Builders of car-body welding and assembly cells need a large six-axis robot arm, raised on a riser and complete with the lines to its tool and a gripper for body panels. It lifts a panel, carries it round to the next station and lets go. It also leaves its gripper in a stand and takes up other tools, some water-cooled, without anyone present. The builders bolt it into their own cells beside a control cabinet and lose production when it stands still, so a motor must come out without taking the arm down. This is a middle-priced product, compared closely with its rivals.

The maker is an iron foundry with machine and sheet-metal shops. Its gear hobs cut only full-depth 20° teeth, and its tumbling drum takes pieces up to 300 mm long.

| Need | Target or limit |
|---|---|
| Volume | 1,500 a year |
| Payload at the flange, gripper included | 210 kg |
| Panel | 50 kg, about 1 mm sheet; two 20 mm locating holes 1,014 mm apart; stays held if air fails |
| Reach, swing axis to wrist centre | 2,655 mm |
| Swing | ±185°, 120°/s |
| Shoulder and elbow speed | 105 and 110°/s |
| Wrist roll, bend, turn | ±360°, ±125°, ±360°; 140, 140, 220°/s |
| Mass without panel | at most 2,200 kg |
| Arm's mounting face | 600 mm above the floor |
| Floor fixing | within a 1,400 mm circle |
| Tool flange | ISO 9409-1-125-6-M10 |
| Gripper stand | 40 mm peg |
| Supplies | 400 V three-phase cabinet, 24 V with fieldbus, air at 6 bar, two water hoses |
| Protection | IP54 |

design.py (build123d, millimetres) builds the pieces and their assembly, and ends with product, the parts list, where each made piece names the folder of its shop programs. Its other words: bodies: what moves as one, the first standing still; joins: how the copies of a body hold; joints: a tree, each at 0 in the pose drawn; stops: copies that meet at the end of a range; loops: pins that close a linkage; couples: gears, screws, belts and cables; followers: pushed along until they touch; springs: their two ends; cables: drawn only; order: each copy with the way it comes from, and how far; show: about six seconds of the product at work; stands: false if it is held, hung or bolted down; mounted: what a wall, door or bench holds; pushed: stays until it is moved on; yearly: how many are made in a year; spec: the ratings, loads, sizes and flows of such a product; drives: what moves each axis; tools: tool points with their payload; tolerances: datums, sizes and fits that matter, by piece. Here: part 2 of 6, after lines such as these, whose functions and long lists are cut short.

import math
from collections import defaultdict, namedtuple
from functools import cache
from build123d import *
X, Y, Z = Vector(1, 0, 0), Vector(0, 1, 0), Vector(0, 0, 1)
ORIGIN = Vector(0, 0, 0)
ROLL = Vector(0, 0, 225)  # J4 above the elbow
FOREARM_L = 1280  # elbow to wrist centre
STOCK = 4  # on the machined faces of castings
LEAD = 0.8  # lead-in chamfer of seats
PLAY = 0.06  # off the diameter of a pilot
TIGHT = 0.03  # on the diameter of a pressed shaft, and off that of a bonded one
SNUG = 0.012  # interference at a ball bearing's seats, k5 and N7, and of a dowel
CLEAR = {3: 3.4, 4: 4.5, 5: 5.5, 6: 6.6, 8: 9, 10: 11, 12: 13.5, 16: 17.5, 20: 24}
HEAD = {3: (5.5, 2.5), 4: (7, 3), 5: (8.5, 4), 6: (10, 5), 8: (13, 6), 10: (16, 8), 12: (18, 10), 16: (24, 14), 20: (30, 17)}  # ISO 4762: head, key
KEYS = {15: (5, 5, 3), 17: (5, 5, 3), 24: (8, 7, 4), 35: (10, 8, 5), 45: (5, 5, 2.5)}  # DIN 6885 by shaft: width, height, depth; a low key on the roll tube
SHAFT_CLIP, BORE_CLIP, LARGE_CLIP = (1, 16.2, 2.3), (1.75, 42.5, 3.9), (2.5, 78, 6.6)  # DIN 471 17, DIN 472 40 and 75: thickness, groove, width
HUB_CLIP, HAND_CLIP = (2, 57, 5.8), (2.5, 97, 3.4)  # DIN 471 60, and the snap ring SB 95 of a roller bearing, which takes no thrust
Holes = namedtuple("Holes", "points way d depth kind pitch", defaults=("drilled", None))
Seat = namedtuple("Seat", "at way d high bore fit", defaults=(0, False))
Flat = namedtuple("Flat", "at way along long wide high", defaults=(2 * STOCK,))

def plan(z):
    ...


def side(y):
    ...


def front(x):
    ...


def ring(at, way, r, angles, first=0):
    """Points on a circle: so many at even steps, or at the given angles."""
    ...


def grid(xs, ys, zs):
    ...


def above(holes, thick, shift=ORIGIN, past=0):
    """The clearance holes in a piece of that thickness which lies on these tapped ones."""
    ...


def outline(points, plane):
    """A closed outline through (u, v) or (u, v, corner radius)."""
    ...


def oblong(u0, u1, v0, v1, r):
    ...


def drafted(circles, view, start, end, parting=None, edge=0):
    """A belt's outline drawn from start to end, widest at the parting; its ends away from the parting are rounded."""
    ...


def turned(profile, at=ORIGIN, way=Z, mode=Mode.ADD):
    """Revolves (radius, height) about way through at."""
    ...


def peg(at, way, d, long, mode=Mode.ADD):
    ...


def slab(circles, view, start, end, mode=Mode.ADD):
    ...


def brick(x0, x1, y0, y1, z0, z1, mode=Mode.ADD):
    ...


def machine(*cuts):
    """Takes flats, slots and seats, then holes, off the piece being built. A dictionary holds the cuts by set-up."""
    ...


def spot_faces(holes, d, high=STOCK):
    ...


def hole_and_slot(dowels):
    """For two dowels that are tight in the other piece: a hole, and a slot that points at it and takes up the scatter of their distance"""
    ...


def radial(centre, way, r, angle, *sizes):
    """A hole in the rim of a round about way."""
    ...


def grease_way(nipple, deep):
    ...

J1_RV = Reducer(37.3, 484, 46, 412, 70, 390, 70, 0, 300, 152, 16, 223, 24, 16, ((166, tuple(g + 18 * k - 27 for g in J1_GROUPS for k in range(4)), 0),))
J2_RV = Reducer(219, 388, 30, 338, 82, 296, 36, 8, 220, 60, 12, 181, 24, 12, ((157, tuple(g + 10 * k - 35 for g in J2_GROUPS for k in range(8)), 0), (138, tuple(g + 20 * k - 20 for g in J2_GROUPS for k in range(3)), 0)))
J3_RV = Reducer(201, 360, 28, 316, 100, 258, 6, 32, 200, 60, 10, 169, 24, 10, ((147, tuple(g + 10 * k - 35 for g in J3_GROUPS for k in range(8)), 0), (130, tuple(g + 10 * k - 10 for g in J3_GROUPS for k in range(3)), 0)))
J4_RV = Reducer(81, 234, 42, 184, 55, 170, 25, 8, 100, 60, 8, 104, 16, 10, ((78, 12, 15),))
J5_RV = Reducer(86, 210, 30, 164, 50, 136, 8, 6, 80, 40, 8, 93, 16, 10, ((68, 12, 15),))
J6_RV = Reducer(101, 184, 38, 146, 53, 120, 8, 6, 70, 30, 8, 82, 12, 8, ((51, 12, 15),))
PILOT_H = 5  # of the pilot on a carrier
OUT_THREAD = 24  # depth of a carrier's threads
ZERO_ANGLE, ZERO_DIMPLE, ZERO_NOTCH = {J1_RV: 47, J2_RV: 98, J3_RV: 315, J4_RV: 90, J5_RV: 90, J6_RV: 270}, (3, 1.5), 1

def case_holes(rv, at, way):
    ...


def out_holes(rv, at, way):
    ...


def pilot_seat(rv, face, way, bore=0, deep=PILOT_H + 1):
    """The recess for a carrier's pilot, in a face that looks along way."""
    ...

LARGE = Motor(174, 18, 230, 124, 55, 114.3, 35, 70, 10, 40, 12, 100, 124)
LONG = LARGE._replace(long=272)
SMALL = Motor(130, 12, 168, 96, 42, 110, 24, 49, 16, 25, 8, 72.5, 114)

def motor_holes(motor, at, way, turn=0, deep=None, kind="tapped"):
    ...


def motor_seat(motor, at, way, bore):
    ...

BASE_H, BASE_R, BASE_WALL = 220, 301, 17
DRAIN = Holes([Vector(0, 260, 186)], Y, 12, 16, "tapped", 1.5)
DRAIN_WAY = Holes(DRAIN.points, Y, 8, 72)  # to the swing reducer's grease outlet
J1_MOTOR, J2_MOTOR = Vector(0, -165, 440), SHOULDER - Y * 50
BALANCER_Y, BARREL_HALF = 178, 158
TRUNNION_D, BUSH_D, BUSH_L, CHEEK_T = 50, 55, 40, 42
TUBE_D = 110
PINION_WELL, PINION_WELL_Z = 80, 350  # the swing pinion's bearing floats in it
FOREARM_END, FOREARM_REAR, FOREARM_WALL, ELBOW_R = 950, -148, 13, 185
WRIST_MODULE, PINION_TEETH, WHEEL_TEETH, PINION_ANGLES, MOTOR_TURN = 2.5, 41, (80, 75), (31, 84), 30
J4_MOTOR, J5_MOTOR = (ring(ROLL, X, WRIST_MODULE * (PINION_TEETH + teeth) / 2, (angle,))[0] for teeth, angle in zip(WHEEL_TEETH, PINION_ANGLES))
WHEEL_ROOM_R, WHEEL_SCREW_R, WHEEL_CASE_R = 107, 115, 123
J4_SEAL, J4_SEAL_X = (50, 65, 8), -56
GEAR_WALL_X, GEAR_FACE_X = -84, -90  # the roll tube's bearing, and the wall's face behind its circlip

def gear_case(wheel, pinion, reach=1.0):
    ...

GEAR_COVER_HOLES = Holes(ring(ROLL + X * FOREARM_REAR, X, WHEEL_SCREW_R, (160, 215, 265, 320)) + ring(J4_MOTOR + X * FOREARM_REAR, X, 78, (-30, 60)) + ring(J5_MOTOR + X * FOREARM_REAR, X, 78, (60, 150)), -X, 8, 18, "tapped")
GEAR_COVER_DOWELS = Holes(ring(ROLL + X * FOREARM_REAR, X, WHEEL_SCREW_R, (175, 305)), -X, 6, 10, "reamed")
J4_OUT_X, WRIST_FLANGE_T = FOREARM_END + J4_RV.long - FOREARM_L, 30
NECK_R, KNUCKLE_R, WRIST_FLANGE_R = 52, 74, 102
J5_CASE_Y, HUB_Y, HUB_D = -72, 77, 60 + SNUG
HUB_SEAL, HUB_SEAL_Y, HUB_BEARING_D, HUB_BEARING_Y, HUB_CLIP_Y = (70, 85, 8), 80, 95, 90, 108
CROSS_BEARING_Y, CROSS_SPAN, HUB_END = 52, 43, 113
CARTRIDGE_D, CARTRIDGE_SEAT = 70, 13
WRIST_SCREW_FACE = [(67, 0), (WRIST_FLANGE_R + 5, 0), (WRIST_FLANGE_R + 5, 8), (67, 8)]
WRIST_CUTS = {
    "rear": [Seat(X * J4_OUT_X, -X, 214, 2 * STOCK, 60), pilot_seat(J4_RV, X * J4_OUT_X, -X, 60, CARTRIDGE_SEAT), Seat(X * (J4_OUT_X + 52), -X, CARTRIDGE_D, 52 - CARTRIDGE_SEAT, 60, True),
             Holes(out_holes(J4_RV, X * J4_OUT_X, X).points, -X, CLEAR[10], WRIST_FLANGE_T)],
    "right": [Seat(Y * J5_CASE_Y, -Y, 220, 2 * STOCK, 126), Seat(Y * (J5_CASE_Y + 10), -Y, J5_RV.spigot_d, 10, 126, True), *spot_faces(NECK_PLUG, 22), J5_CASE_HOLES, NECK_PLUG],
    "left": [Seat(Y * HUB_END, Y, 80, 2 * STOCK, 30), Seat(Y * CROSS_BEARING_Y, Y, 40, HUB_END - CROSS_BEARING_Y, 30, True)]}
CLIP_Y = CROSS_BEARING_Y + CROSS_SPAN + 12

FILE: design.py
CLIP_GROOVE = [(0, CLIP_Y), (BORE_CLIP[1] / 2, CLIP_Y), (BORE_CLIP[1] / 2, CLIP_Y + BORE_CLIP[0] + 0.1), (0, CLIP_Y + BORE_CLIP[0] + 0.1)]
HUB_FOOT_Y = HUB_Y - 3
HUB_OUTLINE = [(HUB_D / 2, HUB_FOOT_Y), (HUB_D / 2, HUB_END - LEAD), (HUB_D / 2 - LEAD, HUB_END)]
SEAL_SLEEVE_BORE, SEAL_SLEEVE_L = 60 + TIGHT + SNUG, HUB_BEARING_Y - HUB_FOOT_Y  # bonded on, which seals its bore


@cache
def wrist_body_skin():
    with BuildPart() as skin:
        face = J4_OUT_X + WRIST_FLANGE_T
        turned([(0, J4_OUT_X - 6), (WRIST_FLANGE_R, J4_OUT_X - 6), (WRIST_FLANGE_R, face + 2), (NECK_R, face + 8, 12), (NECK_R, -10), (0, -10)], ORIGIN, X)
        turned([(0, J5_CASE_Y - 6), (105, J5_CASE_Y - 6), (105, J5_CASE_Y + 22, 4), (KNUCKLE_R, J5_CASE_Y + 27, 4), (KNUCKLE_R, 64, 16), (37, 70, 3), (34, HUB_END + STOCK), (0, HUB_END + STOCK)], ORIGIN, Y)
    return skin.part


@cache
def wrist_body_room():
    with BuildPart() as room:
        turned([(0, J4_OUT_X - 50), (31, J4_OUT_X - 50), (31, J4_OUT_X + 42), (40, J4_OUT_X + 52), (40, 0), (0, 0)], ORIGIN, X)
        turned([(0, J5_CASE_Y - 50), (64, J5_CASE_Y - 50), (64, 48, 12), (16, 48), (16, HUB_END + 34), (0, HUB_END + 34)], ORIGIN, Y)
    return room.part


def make_wrist_body():
    with BuildPart() as body:
        add(wrist_body_skin())
        add(wrist_body_room(), mode=Mode.SUBTRACT)
        turned(WRIST_SCREW_FACE, X * (J4_OUT_X + WRIST_FLANGE_T), X, Mode.SUBTRACT)
        machine(WRIST_CUTS)
        turned([*HUB_OUTLINE, (50, HUB_END), (50, HUB_FOOT_Y)], ORIGIN, Y, Mode.SUBTRACT)
        turned(sleeve(HUB_CLIP[1], HUB_SEAL[0], 0, HUB_CLIP[0] + 0.15), Y * HUB_CLIP_Y, Y, Mode.SUBTRACT)
        turned(CLIP_GROOVE, ORIGIN, Y, Mode.SUBTRACT)
    return body.part


def make_seal_sleeve():
    return lathed(sleeve(SEAL_SLEEVE_BORE, HUB_SEAL[0], 0, SEAL_SLEEVE_L, LEAD))


# Tilting housing and tilt arm, about the wrist centre, x toward the tool
LAY_X, J6_CASE_X, HAND_R = 114, 160, 93
COVER_Y, SPUR_ROOM_Y = 140, HUB_END + 1
J5_OUT_Y, TILT_ARM_T, TILT_PAD_Y = J5_CASE_Y - J5_RV.long, 24, -97
HAND_CHEEK = [(0, 0, 78), (LAY_X, 0, 78)]
J6_CASE_HOLES = case_holes(J6_RV, X * J6_CASE_X, X)._replace(depth=14)
COVER_HOLES = Holes(ring(Y * COVER_Y, Y, 70, (0, 180, 240, 300)) + ring(Vector(LAY_X, COVER_Y, 0), Y, 70, (0, 60, 120, 180)), Y, 6, 12, "tapped")
TILT_PAD_HOLES = Holes(grid((129,), (TILT_PAD_Y,), (-30, -10, 10, 30)), -Y, 10, 19, "tapped")
TILT_PAD_HALF = 66
TILT_DOWELS = Holes(grid((129,), (TILT_PAD_Y,), (-50, 50)), -Y, 16, 18, "reamed")  # they carry the bend torque: 45 kN each at its peak
TILT_DOWEL_POSITION = 0.03  # both must bear, so neither has a slot: each pair of holes is reamed in one set-up
OIL_WAY = Holes([Vector(LAY_X + 29, SPUR_ROOM_Y, 0)], Y, 8, 65)  # from the spur room to the lay shaft's mitre gears
HAND_CUTS = {
    "left": [Flat(Vector(LAY_X / 2, COVER_Y, 0), Y, X, 290, 170), Seat(Y * HUB_BEARING_Y, Y, HUB_BEARING_D - SNUG, SPUR_ROOM_Y - HUB_BEARING_Y, 70, True),
             Seat(Y * HUB_SEAL_Y, Y, HUB_SEAL[1], HUB_BEARING_Y - HUB_SEAL_Y, 70, True), Seat(Y * (HUB_Y - 4), Y, HUB_SEAL[0] + 6, HUB_SEAL_Y - HUB_Y + 4, 70),
             Seat(Vector(LAY_X, CROSS_BEARING_Y, 0), Y, 40, SPUR_ROOM_Y - CROSS_BEARING_Y, 30, True), COVER_HOLES, OIL_WAY],
    "front": [Seat(X * J6_CASE_X, X, J6_RV.flange_d + 4, 40, 110), Seat(X * (J6_CASE_X - 10), X, J6_RV.spigot_d, 10, 100, True), J6_CASE_HOLES],
    "right": [Flat(Vector(132, TILT_PAD_Y, 0), -Y, Z, 150, 60), TILT_PAD_HOLES, TILT_DOWELS]}
TILT_ARM_CUTS = {
    "inner": [Seat(Y * J5_OUT_Y, Y, 176, STOCK), pilot_seat(J5_RV, Y * J5_OUT_Y, Y), Flat(Vector(130, TILT_PAD_Y, 0), Y, Z, 150, 60), TILT_DOWELS._replace(way=Y, d=TILT_DOWELS.d + TIGHT),
              Holes(out_holes(J5_RV, Y * J5_OUT_Y, -Y).points, Y, CLEAR[10], TILT_ARM_T), Holes(TILT_PAD_HOLES.points, Y, CLEAR[10], TILT_PAD_Y - J5_OUT_Y + TILT_ARM_T)],
    "outer": [Seat(Y * (J5_OUT_Y - TILT_ARM_T), -Y, 180, 2 * STOCK, 100), Flat(Vector(130, J5_OUT_Y - TILT_ARM_T, 0), -Y, Z, 120, 50)]}


@cache
def tilting_housing_skin():
    with BuildPart() as skin:
        slab(HAND_CHEEK, side, HUB_Y - 4, COVER_Y + 8)
        extrude(outline([(HUB_Y - 1, 0), (HUB_Y + 1.5, -90), (COVER_Y + 2.5, -90), (COVER_Y + 5, 0), (COVER_Y + 2.5, 90), (HUB_Y + 1.5, 90)], front(-100)), 320, dir=X, mode=Mode.INTERSECT)
        turned([(0, 77), (14, 78), (HAND_R, 136, 8), (HAND_R, J6_CASE_X + 2), (0, J6_CASE_X + 16)], ORIGIN, X)
        turned([(0, -1), (37.5, 1, 14), (37.5, 90), (0, 90)], X * LAY_X, Y)
        add(drafted(oblong(111, 152, TILT_PAD_Y - STOCK, -40, 6), plan, -TILT_PAD_HALF, TILT_PAD_HALF, 0, 4))
    return skin.part


@cache
def tilting_housing_room():
    with BuildPart() as room:
        turned([(0, 96), (20, 96), (54, 122, 8), (56, J6_CASE_X), (56, J6_CASE_X + 60), (0, J6_CASE_X + 60)], ORIGIN, X)
        turned([(0, 11), (30, 11, 4), (30, 46, 4), (16, 46), (16, COVER_Y), (0, COVER_Y)], X * LAY_X, Y)
        slab([(x, z, r - 15) for x, z, r in HAND_CHEEK], side, SPUR_ROOM_Y, COVER_Y + 40)
        turned([(0, 50), (35, 50), (35, HUB_BEARING_Y + 3), (43, HUB_BEARING_Y + STOCK), (43, COVER_Y), (0, COVER_Y)], ORIGIN, Y)
    return room.part


def make_tilting_housing():
    with BuildPart() as housing:
        add(tilting_housing_skin())
        add(tilting_housing_room(), mode=Mode.SUBTRACT)
        machine(HAND_CUTS)
        turned(CLIP_GROOVE, X * LAY_X, Y, Mode.SUBTRACT)
        peg(Y * HUB_CLIP_Y, Y, HAND_CLIP[1], HAND_CLIP[0] + 0.15, Mode.SUBTRACT)
    return housing.part


@cache
def tilt_arm_skin():
    inner, outer = J5_OUT_Y - 2, J5_OUT_Y - TILT_ARM_T
    with BuildPart() as skin:
        add(drafted([(0, 0, 98), (140, 10 - TILT_PAD_HALF, 14), (140, TILT_PAD_HALF - 10, 14)], side, inner, outer + 2, edge=6))
        add(drafted(oblong(110, 150, -TILT_PAD_HALF, TILT_PAD_HALF, 10), side, inner, TILT_PAD_Y + 3))
        add(drafted(oblong(116, 144, -50, 50, 8), side, inner, outer - 3))
        turned([(0, inner), (85, inner), (84, J5_OUT_Y + 3), (0, J5_OUT_Y + 3)], ORIGIN, Y)
        turned([(52, outer + 4), (86, outer + 4), (83, outer - 3), (55, outer - 3)], ORIGIN, Y)
    return skin.part


def make_tilt_arm():
    with BuildPart() as arm:
        add(tilt_arm_skin())
        machine(TILT_ARM_CUTS)
    return arm.part


# Balancer barrel, about its trunnions, x toward the upper arm
BARREL_R, BARREL_BORE, BARREL_REAR, BARREL_FRONT = 151, 262, -176, 244
HEAD_SPIGOT, HEAD_IN, HEAD_SCREW_R = BARREL_BORE + 6, 12, 141.5
STUB_L, COLLAR_R, COLLAR_X = 38, BARREL_R + 2, BARREL_FRONT - 26
HEAD_HOLES = Holes(ring(X * BARREL_FRONT, X, HEAD_SCREW_R, 8, 22.5), X, 8, 20, "tapped")
BARREL_CUTS = [Seat(X * BARREL_FRONT, X, 2 * BARREL_R + 8, 2 * STOCK, BARREL_BORE), Seat(X * (BARREL_FRONT - HEAD_IN - 2), X, HEAD_SPIGOT, HEAD_IN + 2, BARREL_BORE, True), HEAD_HOLES]
STUB_R = (TRUNNION_D - PLAY) / 2
STUB_CUT = [(STUB_R, 0), (50, 0), (50, STUB_L + 10), (0, STUB_L + 10), (0, STUB_L), (STUB_R - LEAD, STUB_L), (STUB_R, STUB_L - LEAD)]


@cache
def barrel_skin():
    with BuildPart() as skin:
        turned([(0, BARREL_REAR - 17), (55, BARREL_REAR - 15.5, 120), (BARREL_R, BARREL_REAR, 34), (BARREL_R, COLLAR_X - 4), (COLLAR_R, COLLAR_X), (COLLAR_R, BARREL_FRONT + 6),
                (0, BARREL_FRONT + 6)], ORIGIN, X)
        for way in (Y, -Y):
            turned([(0, 120), (44, 120), (40, BARREL_HALF + 2), (28.5, BARREL_HALF + 3), (28, BARREL_HALF + STUB_L + 3), (0, BARREL_HALF + STUB_L + 4)], ORIGIN, way)
    return skin.part


@cache
def barrel_room():
    with BuildPart() as room:
        turned([(0, BARREL_REAR - 5), (BARREL_BORE / 2, BARREL_REAR + 12, 12), (BARREL_BORE / 2, BARREL_FRONT + 200), (0, BARREL_FRONT + 200)], ORIGIN, X)
    return room.part


def make_barrel():
    with BuildPart() as barrel:
        add(barrel_skin())
        add(barrel_room(), mode=Mode.SUBTRACT)
        for way in (Y, -Y):
            turned(STUB_CUT, way * BARREL_HALF, way, Mode.SUBTRACT)
        machine(*BARREL_CUTS)
    return barrel.part


# Shapes that many pieces share
# A plate lies on z = 0. Its edge is an outline or a diameter; holes and threads are points by diameter; windows are outlines; "drilled" takes any other holes, such as dowel holes or those in its edge.
Plate = namedtuple("Plate", "t edge holes threads windows drilled", defaults=({}, {}, (), ()))
BEND_RADIUS = 1.25  # thicknesses, inside


def sleeve(bore, d, z0, z1, lead=0):
    """The profile of a tube or bar, with a lead-in at both ends."""
    return [(bore / 2, z0), (d / 2 - lead, z0), *([(d / 2, z0 + lead), (d / 2, z1 - lead)] if lead else []), (d / 2 - lead, z1), (bore / 2, z1)]


def square(u0, u1, v0, v1, r=3):
    return [(u0, v0, r), (u1, v0, r), (u1, v1, r), (u0, v1, r)]


def rounded(points, r=3):
    return [(*p, r)[:3] for p in points]


def pairs(us, vs):
    return [(u, v) for u in us for v in vs]


def circle(r, count, first=0, at=(0, 0)):
    return [(p.X, p.Y) for p in ring(Vector(at), Z, r, count, first)]


def prism(sides, across, z0, z1, mode=Mode.ADD):
    return extrude(outline(circle(across / 2 / math.cos(math.pi / sides), sides, 180 / sides), plan(z0)), z1 - z0, dir=Z, mode=mode)


def plate_threads(plate):
    return [Holes([Vector(u, v, plate.t) for u, v in points], Z, d, plate.t, "tapped through") for d, points in plate.threads.items()]


def reamed(d, points, t):
    """Dowel holes through a plate."""
    return Holes([Vector(u, v, t) for u, v in points], Z, d, t, "reamed")


def cut_plate(plate):
    with BuildPart() as piece:
        with BuildSketch():
            if isinstance(plate.edge, list):
                add(outline(plate.edge, Plane.XY))
            else:
                Circle(plate.edge / 2)
            for d, points in plate.holes.items():
                with Locations(*points):
                    Circle(d / 2, mode=Mode.SUBTRACT)
            for window in plate.windows:
                add(outline(window, Plane.XY), mode=Mode.SUBTRACT)
        extrude(amount=plate.t, dir=Z)
        machine(*plate_threads(plate), *plate.drilled)
    return piece.part


def lathed(profile, *cuts):
    with BuildPart() as piece:
        turned(profile)
        machine(*cuts)
    return piece.part


def folded(strip):
    """Adds a bent strip to the piece being built."""
    points = [Vector(p) for p in strip.path]
    ways = [(b - a).normalized() for a, b in zip(points, points[1:])]
    faces = {1: [], -1: []}
    for hand, corners in faces.items():
        for p, a, b in zip(points, ways[:1] + ways, ways + ways[-1:]):
            q, bend = p + Z.cross(a + b) * (hand * strip.t / 2 / (1 + a.dot(b))), a.cross(b).Z
            corners.append((q.X, q.Y, strip.t * (BEND_RADIUS + (bend * hand < 0))) if abs(bend) > 0.01 else (q.X, q.Y))
    extrude(outline(faces[1] + faces[-1][::-1], side(strip.y0)), strip.y1 - strip.y0, dir=Y)


def key_seat(shaft, z, long):
    """A closed keyway on the +x side of a shaft along z."""
    wide, _, deep = KEYS[shaft]
    slab([(0, z + s * (long - wide) / 2, wide / 2) for s in (-1, 1)], front, shaft / 2 - deep, shaft / 2 + 1, Mode.SUBTRACT)


def keyway_top(shaft):
    return shaft / 2 + KEYS[shaft][1] - KEYS[shaft][2] + 0.3


def keyway(shaft, z0, z1):
    """The keyway of a hub, on its +x side."""
    half = (KEYS[shaft][0] + TIGHT) / 2
    brick(0, keyway_top(shaft), -half, half, z0, z1, Mode.SUBTRACT)


# Involute splines, centred on their flanks: the hub's root diameter, and teeth. At the motors' peak torque, with half the teeth bearing, their flanks see 19 MPa
# They have the 20 degree rack of ISO 53, as the shop's hobs cut no stub teeth
Spline = namedtuple("Spline", "d teeth")
TWIST_SPLINE, BEND_SPLINE = Spline(15, 27), Spline(28, 53)
SPLINE_MODULE, SPLINE_ANGLE, SPLINE_PLAY, SPLINE_RAMP, SPLINE_NECK = 0.5, math.radians(20), 0.04, 1.5, 8


def spline_sizes(spline):
    """Tip and root diameters of the shaft, the hub's bore, and the profile shift."""
    m = SPLINE_MODULE
    tip = spline.d - 0.2 * m
    return tip, tip - 4.5 * m, tip - 4 * m, (tip / m - spline.teeth) / 2 - 1


def spline_flanks(spline, hub):
    """Three points on each flank of a shaft or a hub, anticlockwise from the shaft's tooth on +x."""
    (_, root, bore, shift), pitch = spline_sizes(spline), SPLINE_MODULE * spline.teeth
    thick = SPLINE_MODULE * (math.pi / 2 + 2 * shift * math.tan(SPLINE_ANGLE)) - SPLINE_PLAY * (not hub)
    foot, flank = bore if hub else root, []
    for d in (foot, (foot + spline.d) / 2, spline.d):
        roll = math.acos(min(pitch * math.cos(SPLINE_ANGLE) / d, 1))
        flank.append((d / 2, math.degrees(thick / pitch + math.tan(SPLINE_ANGLE) - SPLINE_ANGLE - math.tan(roll) + roll)))
    return [[Vector(r, 0).rotate(Axis.Z, 360 * k / spline.teeth - s * half) for r, half in flank[::s]] for k in range(spline.teeth) for s in (1, -1)]


def splined(spline, z0, z1, hub=False):
    """Cuts the teeth of a shaft along z, or those of its hub."""
    flanks = spline_flanks(spline, hub)
    with BuildSketch(plan(z0), mode=Mode.PRIVATE) as cut:
        with BuildLine():
            for flank, following in zip(flanks, flanks[1:] + flanks[:1]):
                ThreePointArc(*flank)
                RadiusArc(flank[-1], following[0], -flank[-1].length)
        teeth = make_face()
        if not hub:
            Circle(spline.d)
            add(teeth, mode=Mode.SUBTRACT)
    extrude(cut.sketch, z1 - z0, dir=Z, mode=Mode.SUBTRACT)


# Standard parts
BEARINGS = {"6702": (15, 21, 4, 4), "6902": (15, 28, 7, 16), "6203": (17, 40, 12, 65), "6006": (30, 55, 13, 116), "6909": (45, 68, 12, 130), "6009": (45, 75, 16, 245), "6911": (55, 80, 13, 185),
            "NU1012": (60, HUB_BEARING_D, HUB_CLIP_Y - HUB_BEARING_Y, 480)}  # bore, outside, width, grams
OPEN_BEARING, ROLLER_BEARING = "6203", "NU1012"  # they run in the wrist's oil
CORD, CORD_GROOVE = 3, (4.2, 2.4)  # O-rings, squeezed by a fifth
LIP_GRIP = 0.2  # a shaft stretches the lip of its seal by so much


def make_screw(d, long):
    """ISO 4762"""
    head, key = HEAD[d]
    with BuildPart() as screw:
        turned([(0, -long), (d / 2 - 0.6, -long), (d / 2, 0.6 - long), (d / 2, 0), (head / 2, 0), (head / 2, 0.9 * d), (0.44 * head, d), (0, d)])
        prism(6, key, 0.45 * d, d, Mode.SUBTRACT)
    return screw.part


def make_base_washer():
    """ISO 7089 M20"""
    return lathed(sleeve(21, 37, 0, 3))


def make_dowel(d, long):
    """ISO 2338 and 8734, m6; set in their H7 seats with retaining compound."""
    return lathed(sleeve(0, d + SNUG, 0, long, d / 10))


def make_set_screw():
    """ISO 4026 M6 x 8"""
    with BuildPart() as screw:
        turned(sleeve(0, 6, -8, 0, 1))
        prism(6, 3, -3.5, 0, Mode.SUBTRACT)
    return screw.part


def make_key(long):
    """DIN 6885 A, 5 x 5"""
    with BuildPart() as key:
        with BuildSketch():
            SlotOverall(long, 5)
        extrude(amount=5)
        chamfer(key.faces().sort_by(Axis.Z)[0].edges() + key.faces().sort_by(Axis.Z)[-1].edges(), 0.3)
    return key.part


def make_bearing_ring(name, inner):
    """A sealed bearing's row of balls is a ridge on the inner ring, which runs in the outer ring's groove. Rollers are one with their outer ring"""
    bore, d, wide, _ = BEARINGS[name]
    play = 0 if inner else 0.05
    land, balls = (round(bore + share * (d - bore), 1) / 2 + play for share in (0.32, 0.68))
    race = [(land, 0), (land, wide / 4 - play), (balls, wide / 4 - play), (balls, 0.75 * wide + play), (land, 0.75 * wide + play), (land, wide)]
    race = race[::5] if name in (OPEN_BEARING, ROLLER_BEARING) else race
    return lathed([(bore / 2, 0), *race, (bore / 2, wide)] if inner else [*race[::-1], (d / 2 - 0.3, 0), (d / 2, 0.3), (d / 2, wide - 0.3), (d / 2 - 0.3, wide)])


def make_shaft_circlip(thick, groove, wide):
    with BuildPart() as clip:
        turned(sleeve(groove, groove + 2 * wide, 0, thick))
        brick(-1.6, 1.6, -groove, 0, 0, thick, Mode.SUBTRACT)
    return clip.part


def make_bore_circlip(thick, groove, wide):
    with BuildPart() as clip:
        turned(sleeve(groove - 2 * wide, groove, 0, thick))
        brick(-3.5, 3.5, -groove, 0, 0, thick, Mode.SUBTRACT)
    return clip.part


def make_o_ring(bore):
    with BuildPart() as seal:
        Torus((bore + CORD) / 2, CORD / 2)
    return seal.part


def o_ring_groove(bore, at=ORIGIN, way=Z):
    turned(sleeve(bore + 2 * (CORD - CORD_GROOVE[0]), bore + 2 * CORD, 0, CORD_GROOVE[1]), at, way, Mode.SUBTRACT)


def make_shaft_seal(bore, d, wide):
    """DIN 3760 A"""
    a, b = bore / 2, d / 2
    return lathed([(a + 1, 0), (b - 0.5, 0), (b, 0.5), (b, wide), (b - 2, wide), (b - 2, 2), (a + 3, 2), (a + 3, wide - 1), (a + 1, wide - 1), (a - LIP_GRIP, wide - 2)])


def make_sealing_ring(bore, d, wide):
    """A lip seal of low section, as sold for needle bearings. Its rubber case is larger than its seat."""
    a, b = bore / 2, d / 2 + TIGHT
    return lathed([(a + 1, 0), (b - 0.3, 0), (b, 0.3), (b, wide), (b - 1, wide), (b - 1, 1), (a + 1.5, 1), (a + 0.7, wide - 0.3), (a - LIP_GRIP, wide - 1)])


def make_bush(bore, d):
    return lathed(sleeve(bore + TIGHT, d, 0, BUSH_L, 0.5))


def make_eye_bolt():
    """DIN 580 M20"""
    with BuildPart() as bolt:
        turned([(0, -30), (9, -30), (10, -29), (10, 0), (20, 0), (20, 6), (12, 14), (0, 14)])
        with Locations(side(0).location * Pos(0, 35)):
            Torus(28, 8)
    return bolt.part


def make_grease_nipple():
    """DIN 71412 A, M10 x 1"""
    with BuildPart() as nipple:
        turned([(0, -5.5), (5, -5.5), (5, 3), (2.2, 5), (2.2, 6), (3.25, 8), (2.2, 10.5), (0, 10.5)])
        prism(6, 11, 0, 3)
    return nipple.part


def make_screw_plug():
    """DIN 908 M12 x 1.5"""
    with BuildPart() as plug:
        turned([(0, -12), (5.2, -12), (6, -11.2), (6, 0), (8.5, 0), (8.5, 3), (0, 3)])
        prism(6, 6, -4, 3, Mode.SUBTRACT)
    return plug.part


# Servo motors: stator and rotor, a spring-set brake behind them, and the absolute encoder under its cap
SOCKET_OUT, END_SCREW = 14, 8


def motor_rooms(motor):
    """Diameter and ends of the stator's and the brake's rooms, and the diameter of the journals."""
    return motor.square - 14, (motor.flange_t + 10, motor.long - 62), (motor.long - 50, motor.long - 8), motor.shaft_d + 6


def motor_plugs(motor):
    """The mouths of the keyed plugs for power and brake, and for the encoder."""
    return Vector(motor.square / 2 + SOCKET_OUT, 0, motor.long), Vector(motor.cap_d / 2 + 10, 0, motor.long + motor.cap_l - 6)


def shaft_end_thread(motor):
    return Holes([-Z * motor.shaft_l], -Z, END_SCREW, 20, "tapped")


def make_motor_case(motor):
    half, (room, stator, brake, journal) = motor.square / 2, motor_rooms(motor)
    with BuildPart() as case:
        slab(oblong(-half, half, -half, half, 16), plan, 0, motor.flange_t)
        prism(8, motor.square - 5, motor.flange_t, motor.long)
        prism(8, motor.square - 1, *stator)
        turned(sleeve(0, motor.pilot_d - PLAY, -PILOT_H, 1, 0.5))
        slab(oblong(half - 10, half + 2 * SOCKET_OUT, -17, 17, 8), plan, motor.long - 46, motor.long)  # plug for power and brake
        peg(-Z * PILOT_H, Z, journal + 0.1, motor.long + PILOT_H, Mode.SUBTRACT)
        for ends in (stator, brake):
            turned(sleeve(0, room, *ends), mode=Mode.SUBTRACT)
        o_ring_groove(motor.ring_d)
        machine(above(motor_holes(motor, ORIGIN, Z), motor.flange_t))
    return case.part


def make_stator(motor):
    room, stator, _, _ = motor_rooms(motor)
    return lathed(sleeve(0.6 * room + 2, room, *stator, 4))


def make_rotor(motor):
    (room, (z0, z1), _, journal), (wide, high, deep) = motor_rooms(motor), KEYS[motor.shaft_d]
    with BuildPart() as rotor:
        turned(sleeve(0, motor.shaft_d - TIGHT, -motor.shaft_l, 0, LEAD))
        turned(sleeve(0, journal, -motor.collar, motor.long))
        turned(sleeve(0, 0.6 * room, z0 + 1, z1 - 1))
        turned(sleeve(0, 12, motor.long, motor.long + 20))
        slab([(0, 3 + wide / 2 + z - motor.shaft_l, wide / 2) for z in (0, motor.key_l - wide)], front, 0, motor.shaft_d / 2 + high - deep)
        machine(shaft_end_thread(motor))
    return rotor.part


def make_brake(motor):
    room, _, brake, journal = motor_rooms(motor)
    return lathed(sleeve(journal + 1, room, *brake, 2))


def make_encoder(motor):
    r, plug = motor.cap_d / 2, motor_plugs(motor)[1]
    with BuildPart() as cap:
        turned([(6.5, 0), (r, 0), (r - 4, motor.cap_l, 8), (0, motor.cap_l), (0, 22), (6.5, 22)], Z * motor.long)
        slab(oblong(r - 12, plug.X + 12, -12, 12, 6), plan, motor.long + 8, plug.Z)
    return cap.part


# Reducers: pin housing, carrier on two main bearings, and input gear
MAIN_BEARING, J1_SEAL = 10, (TUBE_D, 130, 12)
INPUT_SEAL, INPUT_SEAL_Z = (J4_RV.bore, 72, 7), 36  # one in the roll reducer's case and one in its carrier run on the hollow input
CENTRE_GEAR_Z, CENTRE_GEAR_BORE = 305, 118
CENTRE_GEAR_HOLES = Holes(ring(ORIGIN, Z, 67, 6), Z, 8, 16, "tapped")
J3_HEAD_SINK = 10.5
TUBE_END_X = FOREARM_END + 26
ELBOW_NIPPLE = radial(Z * (J3_RV.flange_t / 2), Z, J3_RV.flange_d / 2 - 11, 180, 10, 8, "tapped", 1)
CARRIER_DOWEL = Holes([Vector(-62.5, 0, J6_RV.long)], Z, 6 + PLAY, 9, "reamed")  # the tool flange's dowel slides in, and clocks it


def case_ports(rv):
    """Sunk in the flange's rim: the elbow's grease inlet, and an oil inlet and outlet on each reducer of the wrist."""
    if rv in (J4_RV, J5_RV, J6_RV):
        return [radial(Z * 13, Z, rv.flange_d / 2 - 3.5, angle, 12, 14, "tapped", 1.5) for angle in (0, 180)]
    return [ELBOW_NIPPLE] * (rv is J3_RV)


def zero_notch(rv, d, z0, z1):
    with Locations(Rot(0, 0, ZERO_ANGLE[rv])):
        brick(d / 2 - ZERO_NOTCH, d / 2, -ZERO_NOTCH / 2, ZERO_NOTCH / 2, z0, z1, Mode.SUBTRACT)


def reducer_rooms(rv):
    """Diameter of the carrier's core; z of its rear end, of its head, and of the housing's lip; diameter of the head inside the lip."""
    head = rv.long - OUT_THREAD - 4
    return rv.spigot_d - 30, rv.back - rv.spigot_l + bool(rv.back), head, max(rv.flange_t, head - 1), rv.body_d - 8


def make_reducer_case(rv):
    core, rear, head, lip, inner = reducer_rooms(rv)
    holes = above(case_holes(rv, ORIGIN, Z), rv.flange_t)
    with BuildPart() as case:
        turned(sleeve(0, rv.flange_d - PLAY, 0, rv.flange_t, LEAD))
        turned(sleeve(0, rv.spigot_d - PLAY, -rv.spigot_l, 2, LEAD))
        turned(sleeve(0, rv.body_d, 1, lip))
        peg(Z * (rear - 1), Z, core + 2 * MAIN_BEARING, 300, Mode.SUBTRACT)
        peg(Z * (head - 1), Z, inner + 1, 100, Mode.SUBTRACT)
        peg(-Z * rv.spigot_l, Z, rv.bore, 100, Mode.SUBTRACT)
        o_ring_groove(rv.spigot_d + 16)
        machine(holes)
        for port in case_ports(rv):
            machine(*spot_faces(port, 19, 12), grease_way(port, port.points[0].dot(port.way) - rv.bore / 2 + 1))
            machine(port)
        if rv is not J2_RV:
            zero_notch(rv, rv.flange_d, 0, rv.flange_t)
        if rv in (J5_RV, J6_RV):  # these share their oil with the mitre gears behind them
            machine(Holes(ring(-Z * rv.spigot_l, Z, (core + MAIN_BEARING) / 2, 4), -Z, 8, rv.back + 1))
        if rv is J4_RV:
            peg(-Z * rv.spigot_l, Z, INPUT_SEAL[1], INPUT_SEAL[2], Mode.SUBTRACT)
        if rv is J1_RV:
            machine(DRAIN_WAY._replace(points=[DRAIN.points[0] - Z * BASE_H]))
        if rv is J3_RV:  # sunk screws, and a face for its motor
            machine(holes._replace(d=17.5, depth=J3_HEAD_SINK), motor_seat(LARGE, -Z * rv.spigot_l, -Z, 0), motor_holes(LARGE, -Z * rv.spigot_l, -Z))
    return case.part


def make_reducer_carrier(rv):
    core, rear, head, lip, inner = reducer_rooms(rv)
    holes = out_holes(rv, Z * rv.long, Z)
    with BuildPart() as carrier:
        turned(sleeve(rv.bore, core, rear, head))
        turned(sleeve(rv.bore, inner, head, rv.long))
        turned(sleeve(rv.bore, rv.body_d, lip + 1, rv.long, LEAD))
        turned(sleeve(rv.bore, rv.pilot_d - PLAY, head, rv.long + PILOT_H, LEAD))
        if rv is J1_RV:  # bolted through from below, and sealed on the cable tube
            turned(sleeve(J1_SEAL[1], core, rear, rear + J1_SEAL[2]))
            turned(sleeve(TUBE_D + 6, core, rear + J1_SEAL[2], rear + 20))
            holes = Holes(holes.points, Z, CLEAR[holes.d], rv.long - rear)
        else:
            o_ring_groove(rv.pilot_d + 4, Z * rv.long, -Z)
        if rv is J4_RV:
            peg(Z * INPUT_SEAL_Z, Z, INPUT_SEAL[1], rv.long, Mode.SUBTRACT)
        if rv in (J4_RV, J5_RV, J6_RV):
            zero_notch(rv, rv.body_d, lip, rv.long)
        machine(holes, *[CARRIER_DOWEL] * (rv is J6_RV))
    return carrier.part


def make_main_bearing(rv):
    core = reducer_rooms(rv)[0]
    return lathed(sleeve(core + 0.1, core + 2 * MAIN_BEARING, 0, MAIN_BEARING, 0.5))


def make_input_gear(long):
    """On a large motor's shaft, from its collar."""
    socket = LARGE.shaft_l - LARGE.collar + 1
    with BuildPart() as gear:
        turned(sleeve(CLEAR[END_SCREW], J2_RV.bore - 2, 0, long, 1))
        peg(ORIGIN, Z, LARGE.shaft_d, socket, Mode.SUBTRACT)
        peg(Z * (socket + 12), Z, 15, long, Mode.SUBTRACT)
        keyway(LARGE.shaft_d, 0, socket)
    return gear.part


def make_swing_input():
    with BuildPart() as gear:
        turned(sleeve(TUBE_D + 2, J1_RV.bore - 0.1, -75, 0))
        turned(sleeve(TUBE_D + 2, CENTRE_GEAR_BORE - PLAY, -1, PILOT_H, 0.5))
        machine(CENTRE_GEAR_HOLES)
    return gear.part


def make_roll_input():
    with BuildPart() as gear:
        turned(sleeve(45 + PLAY, J4_RV.bore - 0.1, -J4_RV.spigot_l, 45, 1))
        keyway(45, -J4_RV.spigot_l, 45)
    return gear.part


def make_stub_input(rv, bevel, face):
    """About the apex of its bevel gear; the reducer's flange is at face."""
    with BuildPart() as gear:
        turned(sleeve(0, rv.bore - 0.1, bevel.back, face + rv.long - 8, 0.5))
        if bevel is BEND_BEVEL:
            turned(sleeve(0, spline_sizes(BEND_SPLINE)[0], bevel.seat, bevel.back + 1, 0.5))
            splined(BEND_SPLINE, bevel.seat, bevel.back - MITRE_MOUTH + 1)
        else:
            turned(sleeve(0, bevel.bore - TIGHT, bevel.seat, bevel.back + 1, 0.5))
            key_seat(bevel.bore, key_middle(bevel), SHORT_KEY)
    return gear.part


# Gears, each with a tooth and its keyway toward +x. They run at 11 to 22 m/s, so their flanks are ground after hardening, to ISO 1328 grade 5
Spur = namedtuple("Spur", "module teeth wide bore hub_d long")
Bevel = namedtuple("Bevel", "module teeth bore hub_d seat back")
CENTRE_GEAR = Spur(2.5, 110, 25, CENTRE_GEAR_BORE, 250, 15)
SWING_PINION = Spur(2.5, 22, 25, LARGE.shaft_d, 54, J1_MOTOR.Z - LARGE.collar - CENTRE_GEAR_Z)
WRIST_PINION = Spur(WRIST_MODULE, PINION_TEETH, 15, SMALL.shaft_d, 44, 34)
ROLL_WHEEL = Spur(WRIST_MODULE, WHEEL_TEETH[0], 15, 45, 88, 43)
BEND_WHEEL = Spur(WRIST_MODULE, WHEEL_TEETH[1], 15, 30, BEARINGS["6909"][0] + SNUG, 31)

WHEEL_STEP, WHEEL_SPLINE_L = BEND_WHEEL.long - BEARINGS["6909"][2], 16  # beyond its spline the bend wheel has a plain bore, which pilots on the tube
# The swing pinion is solid under its teeth: a neck for the hob, a collar and journal for its own bearing, and a blind socket for the motor's shaft
PINION_NECK, PINION_JOURNAL, PINION_SOCKET = (48, 43), PINION_WELL_Z + 1 - CENTRE_GEAR_Z, 59
PINION_SCREW_HOLE, PINION_KEYWAY = Holes([ORIGIN], -Z, CLEAR[END_SCREW], PINION_SOCKET), 66
CROSS_GEAR = Spur(2, 57, 16, 17, 30, 17)
BEND_BEVEL, TWIST_BEVEL = Bevel(3, 28, 30, 50, 42, 62), Bevel(2.5, 20, 17, 30, 17, 33)
SPINDLE_BEVEL, MITRE_MOUTH = TWIST_BEVEL._replace(bore=15), 3
BACKLASH, PRESSURE_ANGLE, BEVEL_TOE = 0.12, math.radians(20), 0.78
SHORT_KEY, LONG_KEY = 14, 20
END_WASHER = Plate(4, 42, {CLEAR[END_SCREW]: [(0, 0)]})


def key_middle(bevel):
    return (bevel.seat + bevel.back) / 2


def involute_face(module, teeth, thick, top, gap=False):
    """A tooth, or a gap, of that width on the pitch circle: about +x, from the root circle out to top."""
    pitch = module * teeth / 2
    base, root = pitch * math.cos(PRESSURE_ANGLE), pitch - 1.25 * module - (not gap)

    def flank(r):
        roll = math.acos(min(base / r, 1))
        turn = (math.tan(roll) - roll - math.tan(PRESSURE_ANGLE) + PRESSURE_ANGLE) * (1 if gap else -1)
        return Vector(r, 0).rotate(Axis.Z, math.degrees(thick / 2 / pitch + turn))

    start = max(base, root)
    with BuildSketch(mode=Mode.PRIVATE) as face:
        with BuildLine():
            ThreePointArc(flank(start), flank(0.6 * start + 0.4 * top), flank(top))
            Polyline(*[flank(start)] * (base > root), flank(root), (flank(root).X, 0))
            Line(flank(top), (flank(top).X, 0))
            mirror(about=Plane.XZ)
        make_face()
    return face.sketch


def gear_blank(gear):
    bore, tip, hub = (gear.bore - TIGHT * (gear is ROLL_WHEEL)) / 2, gear.module * (gear.teeth + 2) / 2, gear.hub_d / 2
    teeth, mouth = [(tip, 0), (tip, gear.wide)], [(bore + LEAD, gear.long), (bore, gear.long - LEAD)]
    if gear is SWING_PINION:
        neck, collar, journal, top = PINION_NECK[0] / 2, PINION_NECK[1], (BEARINGS["6911"][0] + SNUG) / 2, PINION_JOURNAL + BEARINGS["6911"][2]
        return [(0, 0), *teeth, (neck, gear.wide), (neck, collar), (tip, collar), (tip, PINION_JOURNAL), (journal, PINION_JOURNAL), (journal, top), (hub, top + 2), (hub, gear.long), *mouth,
                (bore, PINION_SOCKET), (0, PINION_SOCKET)]
    if gear is ROLL_WHEEL:  # it carries the bend wheel's bearing; its nose bears on its own bearing
        seat, deep = (BEARINGS["6909"][1] + TIGHT) / 2, BEARINGS["6909"][2]
        return [(bore, deep + 2), (seat - 3, deep + 2), (seat - 3, deep), (seat, deep), (seat, LEAD), (seat + LEAD, 0), *teeth, (hub, gear.wide), (hub, gear.long - 17), (hub - 17, gear.long), *mouth]
    if gear is BEND_WHEEL:  # it stays in its bearing when the splined tube slides out with the wrist
        tips = spline_sizes(BEND_SPLINE)[2] / 2
        return [(tips, LEAD), (tips + LEAD, 0), *teeth, (hub + 3, gear.wide), (hub + 3, WHEEL_STEP), (hub, WHEEL_STEP), (hub, gear.long - LEAD), (hub - LEAD, gear.long), *mouth,
                (bore, WHEEL_SPLINE_L + 2), (tips, WHEEL_SPLINE_L)]
    return [(bore, LEAD), (bore + LEAD, 0), *teeth, (hub, gear.wide), (hub, gear.long), *mouth]


def spur_gear(gear):
    gap = involute_face(gear.module, gear.teeth, math.pi * gear.module / 2 + BACKLASH, gear.module * (gear.teeth / 2 + 1.2), True)
    with BuildPart() as wheel:
        turned(gear_blank(gear))
        with BuildSketch():
            with PolarLocations(0, gear.teeth, 180 / gear.teeth):
                add(gap)
        extrude(amount=gear.wide, dir=Z, mode=Mode.SUBTRACT)
        if gear is CENTRE_GEAR:
            machine(above(CENTRE_GEAR_HOLES, gear.long))
        elif gear is SWING_PINION:
            machine(PINION_SCREW_HOLE)
            keyway(gear.bore, PINION_KEYWAY, gear.long)
        elif gear is BEND_WHEEL:
            splined(BEND_SPLINE, 0, gear.long, hub=True)
        else:
            keyway(gear.bore, 0, gear.long)
    return wheel.part


def make_centre_gear():
    return spur_gear(CENTRE_GEAR)


def make_swing_pinion():
    return spur_gear(SWING_PINION)


def make_wrist_pinion():
    return spur_gear(WRIST_PINION)


def make_roll_wheel():
    return spur_gear(ROLL_WHEEL)


def make_bend_wheel():
    return spur_gear(BEND_WHEEL)


def make_cross_gear():
    return spur_gear(CROSS_GEAR)


def make_end_washer():
    return cut_plate(END_WASHER)


def make_bevel(gear):
    """A mitre gear about its apex. Its teeth are those of the spur gear on its back cone."""
    r, slope = gear.module * gear.teeth / 2, math.sqrt(0.5)
    root = Vector(r, r) + Vector(-slope, slope) * 1.25 * gear.module
    rim, toe = root + Vector(-1, 1), root * BEVEL_TOE
    with BuildPart() as wheel:
        turned([(0, toe.Y), (toe.X, toe.Y), (root.X, root.Y), (rim.X, rim.Y), (gear.hub_d / 2, rim.Y), (gear.hub_d / 2, gear.back - 3), (gear.bore / 2 + 3.5, gear.back), (0, gear.back)])
        ends = []
        for size in (BEVEL_TOE + 0.01, 0.99):
            m = gear.module * size
            tooth = involute_face(m, gear.teeth / slope, math.pi * m / 2 - 1.5 * BACKLASH, r * size / slope + m)
            ends.append(Plane(Z * 2 * r * size, x_dir=(slope, 0, -slope), z_dir=(slope, 0, slope)) * tooth)
        tooth = loft(ends, ruled=True, mode=Mode.PRIVATE)
        with PolarLocations(0, gear.teeth):
            add(tooth)
        if gear.seat < toe.Y:
            turned(sleeve(0, gear.hub_d - 3, gear.seat, toe.Y + 1))
        if gear is BEND_BEVEL:  # the twist shaft's front bearing sits in its toe
            peg(ORIGIN, Z, BEARINGS["6902"][1] + TIGHT, gear.seat + 0.2, Mode.SUBTRACT)
            peg(Z * gear.back, -Z, gear.bore, MITRE_MOUTH, Mode.SUBTRACT)
            splined(BEND_SPLINE, gear.seat, gear.back, hub=True)
        else:
            peg(ORIGIN, Z, gear.bore, gear.back, Mode.SUBTRACT)
            keyway(gear.bore, 0, gear.back)
    return wheel.part


# Wrist drive: three motors on a plate behind the elbow, and three shafts one inside another
PLATE_T, LANTERN_L = 14, 65
MOTOR_X = FOREARM_REAR - PLATE_T
BEND_WHEEL_X = MOTOR_X + SMALL.collar
ROLL_WHEEL_X = BEND_WHEEL_X + WHEEL_STEP
COUPLING_X, COUPLING_L = BEND_WHEEL_X - LANTERN_L, 61
COUPLING_SOCKET = SMALL.shaft_l - SMALL.collar
COUPLING_D = 48
COUPLING_SCREW = radial(Z * (COUPLING_SOCKET / 2), Z, COUPLING_D / 2, 0, 6, 9, "tapped through")  # on the motor's key
MOTOR_PLATE_HOLES = [motor_holes(SMALL, p + X * MOTOR_X, -X, MOTOR_TURN, PLATE_T, "tapped through") for p in (J4_MOTOR, J5_MOTOR, ROLL)]
GEAR_CASE_PLUGS = Holes(ring(ROLL + X * MOTOR_X, X, 92, (165, 315)), -X, 12, PLATE_T, "tapped through", 1.5)  # drain and filler of the oil bath
MOTOR_PLATE_CUTS = {
    "inner": [Flat(Vector(FOREARM_REAR, -55, 272), X, Y, 370, 352, STOCK), *hole_and_slot(GEAR_COVER_DOWELS._replace(way=X, depth=8)), Holes(GEAR_COVER_HOLES.points, X, CLEAR[8], PLATE_T)],
    "outer": [Flat(Vector(MOTOR_X, -55, 272), -X, Y, 370, 352, STOCK), *[Seat(p + X * (FOREARM_REAR + 0.5), -X, SMALL.pilot_d, PLATE_T + 0.5, 102, True) for p in (J4_MOTOR, J5_MOTOR, ROLL)], *MOTOR_PLATE_HOLES, GEAR_CASE_PLUGS]}
LANTERN_CUTS = [Flat(Z * LANTERN_L, Z, X, 140, 140, STOCK), motor_seat(SMALL, Z * LANTERN_L, Z, 90), above(motor_holes(SMALL, ORIGIN, Z), LANTERN_L)]
CARTRIDGE_X = J4_OUT_X + PILOT_H
CARTRIDGE_L, CARTRIDGE_BORE, CARTRIDGE_R = -BEND_BEVEL.back - CARTRIDGE_X, 46, (55 - SNUG) / 2
# Lip seals part the three oil baths, of gear case, roll reducer and wrist: between the roll and bend tubes, in both mouths of the bend tube, and in the cartridge
ROLL_TUBE_SEAL, BEND_TUBE_SEAL, CARTRIDGE_SEAL, MOUTH_L, CARTRIDGE_SEAL_Z = (30, 37, 4), (15, 23, 3), (30, 50, 7), 7, CARTRIDGE_L - 22
CARTRIDGE_RELIEF = 0.2  # its flange stays clear of the roll carrier's pilot, so the wrist body seats on the carrier's face alone
CARTRIDGE = [(CARTRIDGE_BORE / 2, 13), (CARTRIDGE_R, 13), (CARTRIDGE_R, CARTRIDGE_RELIEF + LEAD), (CARTRIDGE_R + LEAD, CARTRIDGE_RELIEF), (40, CARTRIDGE_RELIEF), (40, CARTRIDGE_SEAT - PILOT_H),
             ((CARTRIDGE_D + TIGHT) / 2, CARTRIDGE_SEAT - PILOT_H), ((CARTRIDGE_D + TIGHT) / 2, 44),
             (33.5, 47), (33.5, CARTRIDGE_L - LEAD), (33.5 - LEAD, CARTRIDGE_L), (CARTRIDGE_R + LEAD, CARTRIDGE_L), (CARTRIDGE_R, CARTRIDGE_L - LEAD), (CARTRIDGE_R, CARTRIDGE_L - 13),
             (CARTRIDGE_SEAL[1] / 2 + 0.5, CARTRIDGE_L - 13), (CARTRIDGE_SEAL[1] / 2, CARTRIDGE_L - 14), (CARTRIDGE_SEAL[1] / 2, CARTRIDGE_SEAL_Z), (CARTRIDGE_BORE / 2, CARTRIDGE_SEAL_Z)]
# x on the forearm. bar: the stock, which stays as drawn between the seats; keys: middle and length; splines: size and ends; mouths: the seals' seats, rear and front;
# steps: diameter and x of each corner between the lead-in cones
Shaft = namedtuple("Shaft", "d bore bar start end splice keys splines mouths steps")
CONE_L, STEADY_X = 3, (320, 790)  # two sealed bearings steady the twist shaft in the bend tube: it whirls at 8,000 rpm, and runs to 3,700
ROLL_SEATS, BEND_SEATS = (GEAR_WALL_X + 16, FOREARM_END - J4_RV.spigot_l), (FOREARM_L + CARTRIDGE_X, FOREARM_L - BEND_BEVEL.back)
BEND_END, TWIST_START = FOREARM_L - BEND_BEVEL.seat, COUPLING_X + COUPLING_SOCKET + 2
TWIST_BAR, TWIST_SEATS = 25.4 * 5 / 8, (STEADY_X[1] + BEARINGS["6702"][2], BEND_END - MOUTH_L - 2)
WHEEL_END, MITRE_END, COUPLING_END = (BEND_SPLINE, BEND_WHEEL_X, BEND_WHEEL_X + 14), (BEND_SPLINE, BEND_END, BEND_END - 11), (TWIST_SPLINE, TWIST_START, TWIST_START + 22)
SPLICE_L, SPLICE_VEE = 20, 2  # each tube is turned in two lengths, which are welded in a vee over a spigot, dressed flush and then ground


def spline_neck(spline, end, x, seat):
    """The steps from a spline, through the neck that its hob runs out in, up to the next seat."""
    (tip, root, _, _), s = spline_sizes(spline), 1 if x > end else -1
    return [(tip, x), (root - 0.1, x + s * SPLINE_RAMP), (root - 0.1, x + s * SPLINE_NECK), (seat, x + s * (SPLINE_NECK + CONE_L))][::s]


# The seal's lip clears the roll tube's keyway, and rides up a cone on to its land
ROLL_TUBE = Shaft(45, 36, 51, ROLL_WHEEL_X + 15, TUBE_END_X, 700, ((GEAR_WALL_X - 13, LONG_KEY), (TUBE_END_X - 15, LONG_KEY)), (), (ROLL_TUBE_SEAL[1], 0),
                  [(45 + SNUG, ROLL_SEATS[0]), (47.6, ROLL_SEATS[0]), (J4_SEAL[0], ROLL_SEATS[0] + 4), (J4_SEAL[0], J4_SEAL_X + 6), (51, J4_SEAL_X + 8), (51, ROLL_SEATS[1]), (45 + SNUG, ROLL_SEATS[1])])
# The bend tube's splice lies behind both steadies, which go in from the front and so never cross the weld
BEND_TUBE = Shaft(30, 21.04, 33, BEND_WHEEL_X, BEND_END, STEADY_X[0] - 60, (), (WHEEL_END, MITRE_END), (BEND_TUBE_SEAL[1], BEND_TUBE_SEAL[1]),
                  [*spline_neck(*WHEEL_END, 30 - TIGHT), (30 - TIGHT, ROLL_TUBE.start + 10), (33, ROLL_TUBE.start + 16), (33, BEND_SEATS[0]), (30 + SNUG, BEND_SEATS[0]), (30 + SNUG, BEND_SEATS[0] + 13),
                   (29.6, BEND_SEATS[0] + 15), (29.6, BEND_SEATS[1] - 25), (30 - TIGHT, BEND_SEATS[1] - 23), (30 - TIGHT, BEND_SEATS[1] - 14), (30 + SNUG, BEND_SEATS[1] - 13), *spline_neck(*MITRE_END, 30 + SNUG)])
TWIST_SHAFT = Shaft(15, 0, TWIST_BAR, TWIST_START, FOREARM_L - TWIST_BEVEL.seat, math.inf, ((FOREARM_L - key_middle(TWIST_BEVEL), SHORT_KEY),), (COUPLING_END,), (),
                    [*spline_neck(*COUPLING_END, 15 - TIGHT), (15 - TIGHT, TWIST_SEATS[0]), (TWIST_BAR, TWIST_SEATS[0]), (TWIST_BAR, TWIST_SEATS[1]), (15 + SNUG, TWIST_SEATS[1])])
CROSS_GEAR_Y, CLIP_LAND = SPUR_ROOM_Y + 3, 3
CROSS_R, CROSS_START, CROSS_END = (17 + SNUG) / 2, TWIST_BEVEL.seat - CLIP_LAND, CROSS_GEAR_Y + CROSS_GEAR.long + CLIP_LAND
CROSS_COLLAR = (CROSS_BEARING_Y + 12, CROSS_BEARING_Y + CROSS_SPAN)  # between the bearings; the inner one takes 4.1 kN at peak torque, of its static 4.75
CROSS_SHAFT = [(0, CROSS_START), (CROSS_R - 0.5, CROSS_START), (CROSS_R, CROSS_START + 0.5), (CROSS_R, CROSS_COLLAR[0]), (11, CROSS_COLLAR[0]), (11, CROSS_COLLAR[1]), (CROSS_R, CROSS_COLLAR[1]),
               (CROSS_R, CROSS_END - 0.5), (CROSS_R - 0.5, CROSS_END), (0, CROSS_END)]
CROSS_CLIPS = (TWIST_BEVEL.seat - SHAFT_CLIP[0], CROSS_GEAR_Y + CROSS_GEAR.long)
SPACER_TUBE, THRUST_TUBE = (17.2, 21), (15.2, 19)  # behind the gears, for their thrust
MITRE_SPACER_L, GEAR_SPACER_L, THRUST_RING_L = CROSS_BEARING_Y - TWIST_BEVEL.back, CROSS_GEAR_Y - CLIP_Y, BEND_BEVEL.seat - BEARINGS["6902"][2] - TWIST_BEVEL.back
CROSS_KEYS = (key_middle(TWIST_BEVEL), CROSS_GEAR_Y + 8.5)
CABLE_TUBE = [(51, 0), (TUBE_D / 2 - 1, 0), (TUBE_D / 2 - 0.1, 3), (TUBE_D / 2 - 0.1, 189), ((TUBE_D - 2 * PLAY) / 2, 190), ((TUBE_D - 2 * PLAY) / 2, 226), (53, 226), (51, 224)]
# Where the lines pass the seal in the tube's top: the harness's sleeve, the two motors on the turret (power, encoder), and the dress pack's four lines
HOSE_D, SLEEVE_D, POWER_D, ENCODER_D = 18, 42, {LARGE: 14, LONG: 14, SMALL: 11}, 7
SLEEVE_AT, TURRET_LANES, HOSES_AT = (14, 22), {"swing": ((0, -38), (14, -28)), "shoulder": ((32, -24), (38, -8))}, circle(37, (165, 130, 235, 200))
CABLE_SEAL_T, CABLE_SEAL_SQUEEZE = 20, 2


@cache
def motor_plate_skin():
    with BuildPart() as skin:
        add(drafted(gear_case(WHEEL_CASE_R, 88), front, FOREARM_REAR + 3, MOTOR_X - 3))
        for p in (J4_MOTOR, J5_MOTOR, ROLL):
            turned([(0, FOREARM_REAR + 3), (51, FOREARM_REAR + 3), (52, MOTOR_X - 3), (0, MOTOR_X - 3)], p, X, Mode.SUBTRACT)
    return skin.part


def make_motor_plate():
    with BuildPart() as plate:
        add(motor_plate_skin())
        machine(MOTOR_PLATE_CUTS)
    return plate.part


@cache
def lantern_skin():
    half = SMALL.square / 2
    with BuildPart() as skin:
        add(drafted(oblong(-half, half, -half, half, 16), plan, LANTERN_L + 3, -PILOT_H - 3))
        turned([(0, -PILOT_H - 3), (48, -PILOT_H - 3), (45, LANTERN_L + 3), (0, LANTERN_L + 3)], mode=Mode.SUBTRACT)
    return skin.part


def make_lantern():
    with BuildPart() as lantern:
        add(lantern_skin())
        turned(sleeve(SMALL.pilot_d - PLAY, 200, -PILOT_H, 0), mode=Mode.SUBTRACT)
        machine(Flat(-Z * PILOT_H, -Z, X, 140, 140), *LANTERN_CUTS)
    return lantern.part


def make_coupling():
    with BuildPart() as coupling:
        turned(sleeve(0, COUPLING_D, 0, COUPLING_L, 1))
        turned(sleeve(0, SMALL.shaft_d, 0, COUPLING_SOCKET), mode=Mode.SUBTRACT)
        keyway(SMALL.shaft_d, 0, COUPLING_SOCKET)
        turned([(0, -TWIST_SPLINE.d / 2 - LEAD), (TWIST_SPLINE.d / 2 + LEAD, 0), (0, 0)], Z * COUPLING_L, mode=Mode.SUBTRACT)
        splined(TWIST_SPLINE, COUPLING_SOCKET, COUPLING_L, hub=True)
        machine(COUPLING_SCREW)
    return coupling.part


def shaft_outside(shaft):
    """Radius and z of each corner, from end to end."""
    (first, _), (last, _), (lead, long) = shaft.steps[0], shaft.steps[-1], (LEAD, CONE_L) if shaft.bore else (0.3, LEAD)
    corners = [(first - 2 * lead, shaft.start), (first, shaft.start + long), *shaft.steps, (last, shaft.end - long), (last - 2 * lead, shaft.end)]
    return [(d / 2, x - shaft.start) for d, x in corners]


def shaft_lengths(shaft, outside):
    """The profile of a solid shaft, or those of a tube's rear and front lengths."""
    r, long, z = shaft.bore / 2, shaft.end - shaft.start, shaft.splice - shaft.start
    if not r:
        return [[(0, 0), *outside, (0, long)]]
    bar, socket = shaft.bar / 2, round((shaft.bar + shaft.bore) / 2) / 2
    spigot = socket - TIGHT / 2
    rear, nose = ([(r, MOUTH_L), (d / 2, MOUTH_L), (d / 2, LEAD), (d / 2 + 0.3, 0)] if d else [(r, 0)] for d in shaft.mouths)
    return [[*rear, *[p for p in outside if p[1] < z], (bar, z - SPLICE_VEE), (bar - SPLICE_VEE, z), (spigot, z), (spigot, z + SPLICE_L - LEAD), (spigot - LEAD, z + SPLICE_L), (r, z + SPLICE_L)],
            [(r, z + SPLICE_L + 0.2), (socket, z + SPLICE_L + 0.2), (socket, z), (bar - SPLICE_VEE, z), (bar, z + SPLICE_VEE), *[p for p in outside if p[1] > z], *[(q, long - h) for q, h in nose[::-1]]]]


def shaft_keys(shaft, length):
    return [(x, long) for x, long in shaft.keys if (x > shaft.splice) == length]


def shaft_splines(shaft, length):
    """Each spline on that length, and the z that it runs between."""
    return [(spline, *sorted((end - shaft.start, x + math.copysign(SPLINE_RAMP, x - end) - shaft.start))) for spline, end, x in shaft.splines if (x > shaft.splice) == length]


def drive_shaft(shaft, length=0):
    with BuildPart() as piece:
        turned(shaft_lengths(shaft, shaft_outside(shaft))[length])
        for x, long in shaft_keys(shaft, length):
            key_seat(shaft.d, x - shaft.start, long)
        for spline in shaft_splines(shaft, length):
            splined(*spline)
    return piece.part


def make_roll_tube():
    return drive_shaft(ROLL_TUBE)


def make_roll_tube_end():
    return drive_shaft(ROLL_TUBE, 1)


def make_bend_tube():
    return drive_shaft(BEND_TUBE)


def make_bend_tube_end():
    return drive_shaft(BEND_TUBE, 1)


def make_twist_shaft():
    return drive_shaft(TWIST_SHAFT)


def make_gear_spacer():
    return lathed(sleeve(*SPACER_TUBE, 0, GEAR_SPACER_L))


def make_mitre_spacer():
    return lathed(sleeve(*SPACER_TUBE, 0, MITRE_SPACER_L))


def make_thrust_ring():
    return lathed(sleeve(*THRUST_TUBE, 0, THRUST_RING_L))


def make_cartridge():
    return lathed(CARTRIDGE)


def make_cross_shaft():
    with BuildPart() as shaft:
        turned(CROSS_SHAFT)
        for z in CROSS_CLIPS:
            turned(sleeve(SHAFT_CLIP[1], 20, z - 0.05, z + SHAFT_CLIP[0] + 0.05), mode=Mode.SUBTRACT)
        for z in CROSS_KEYS:
            key_seat(17, z, SHORT_KEY)
    return shaft.part
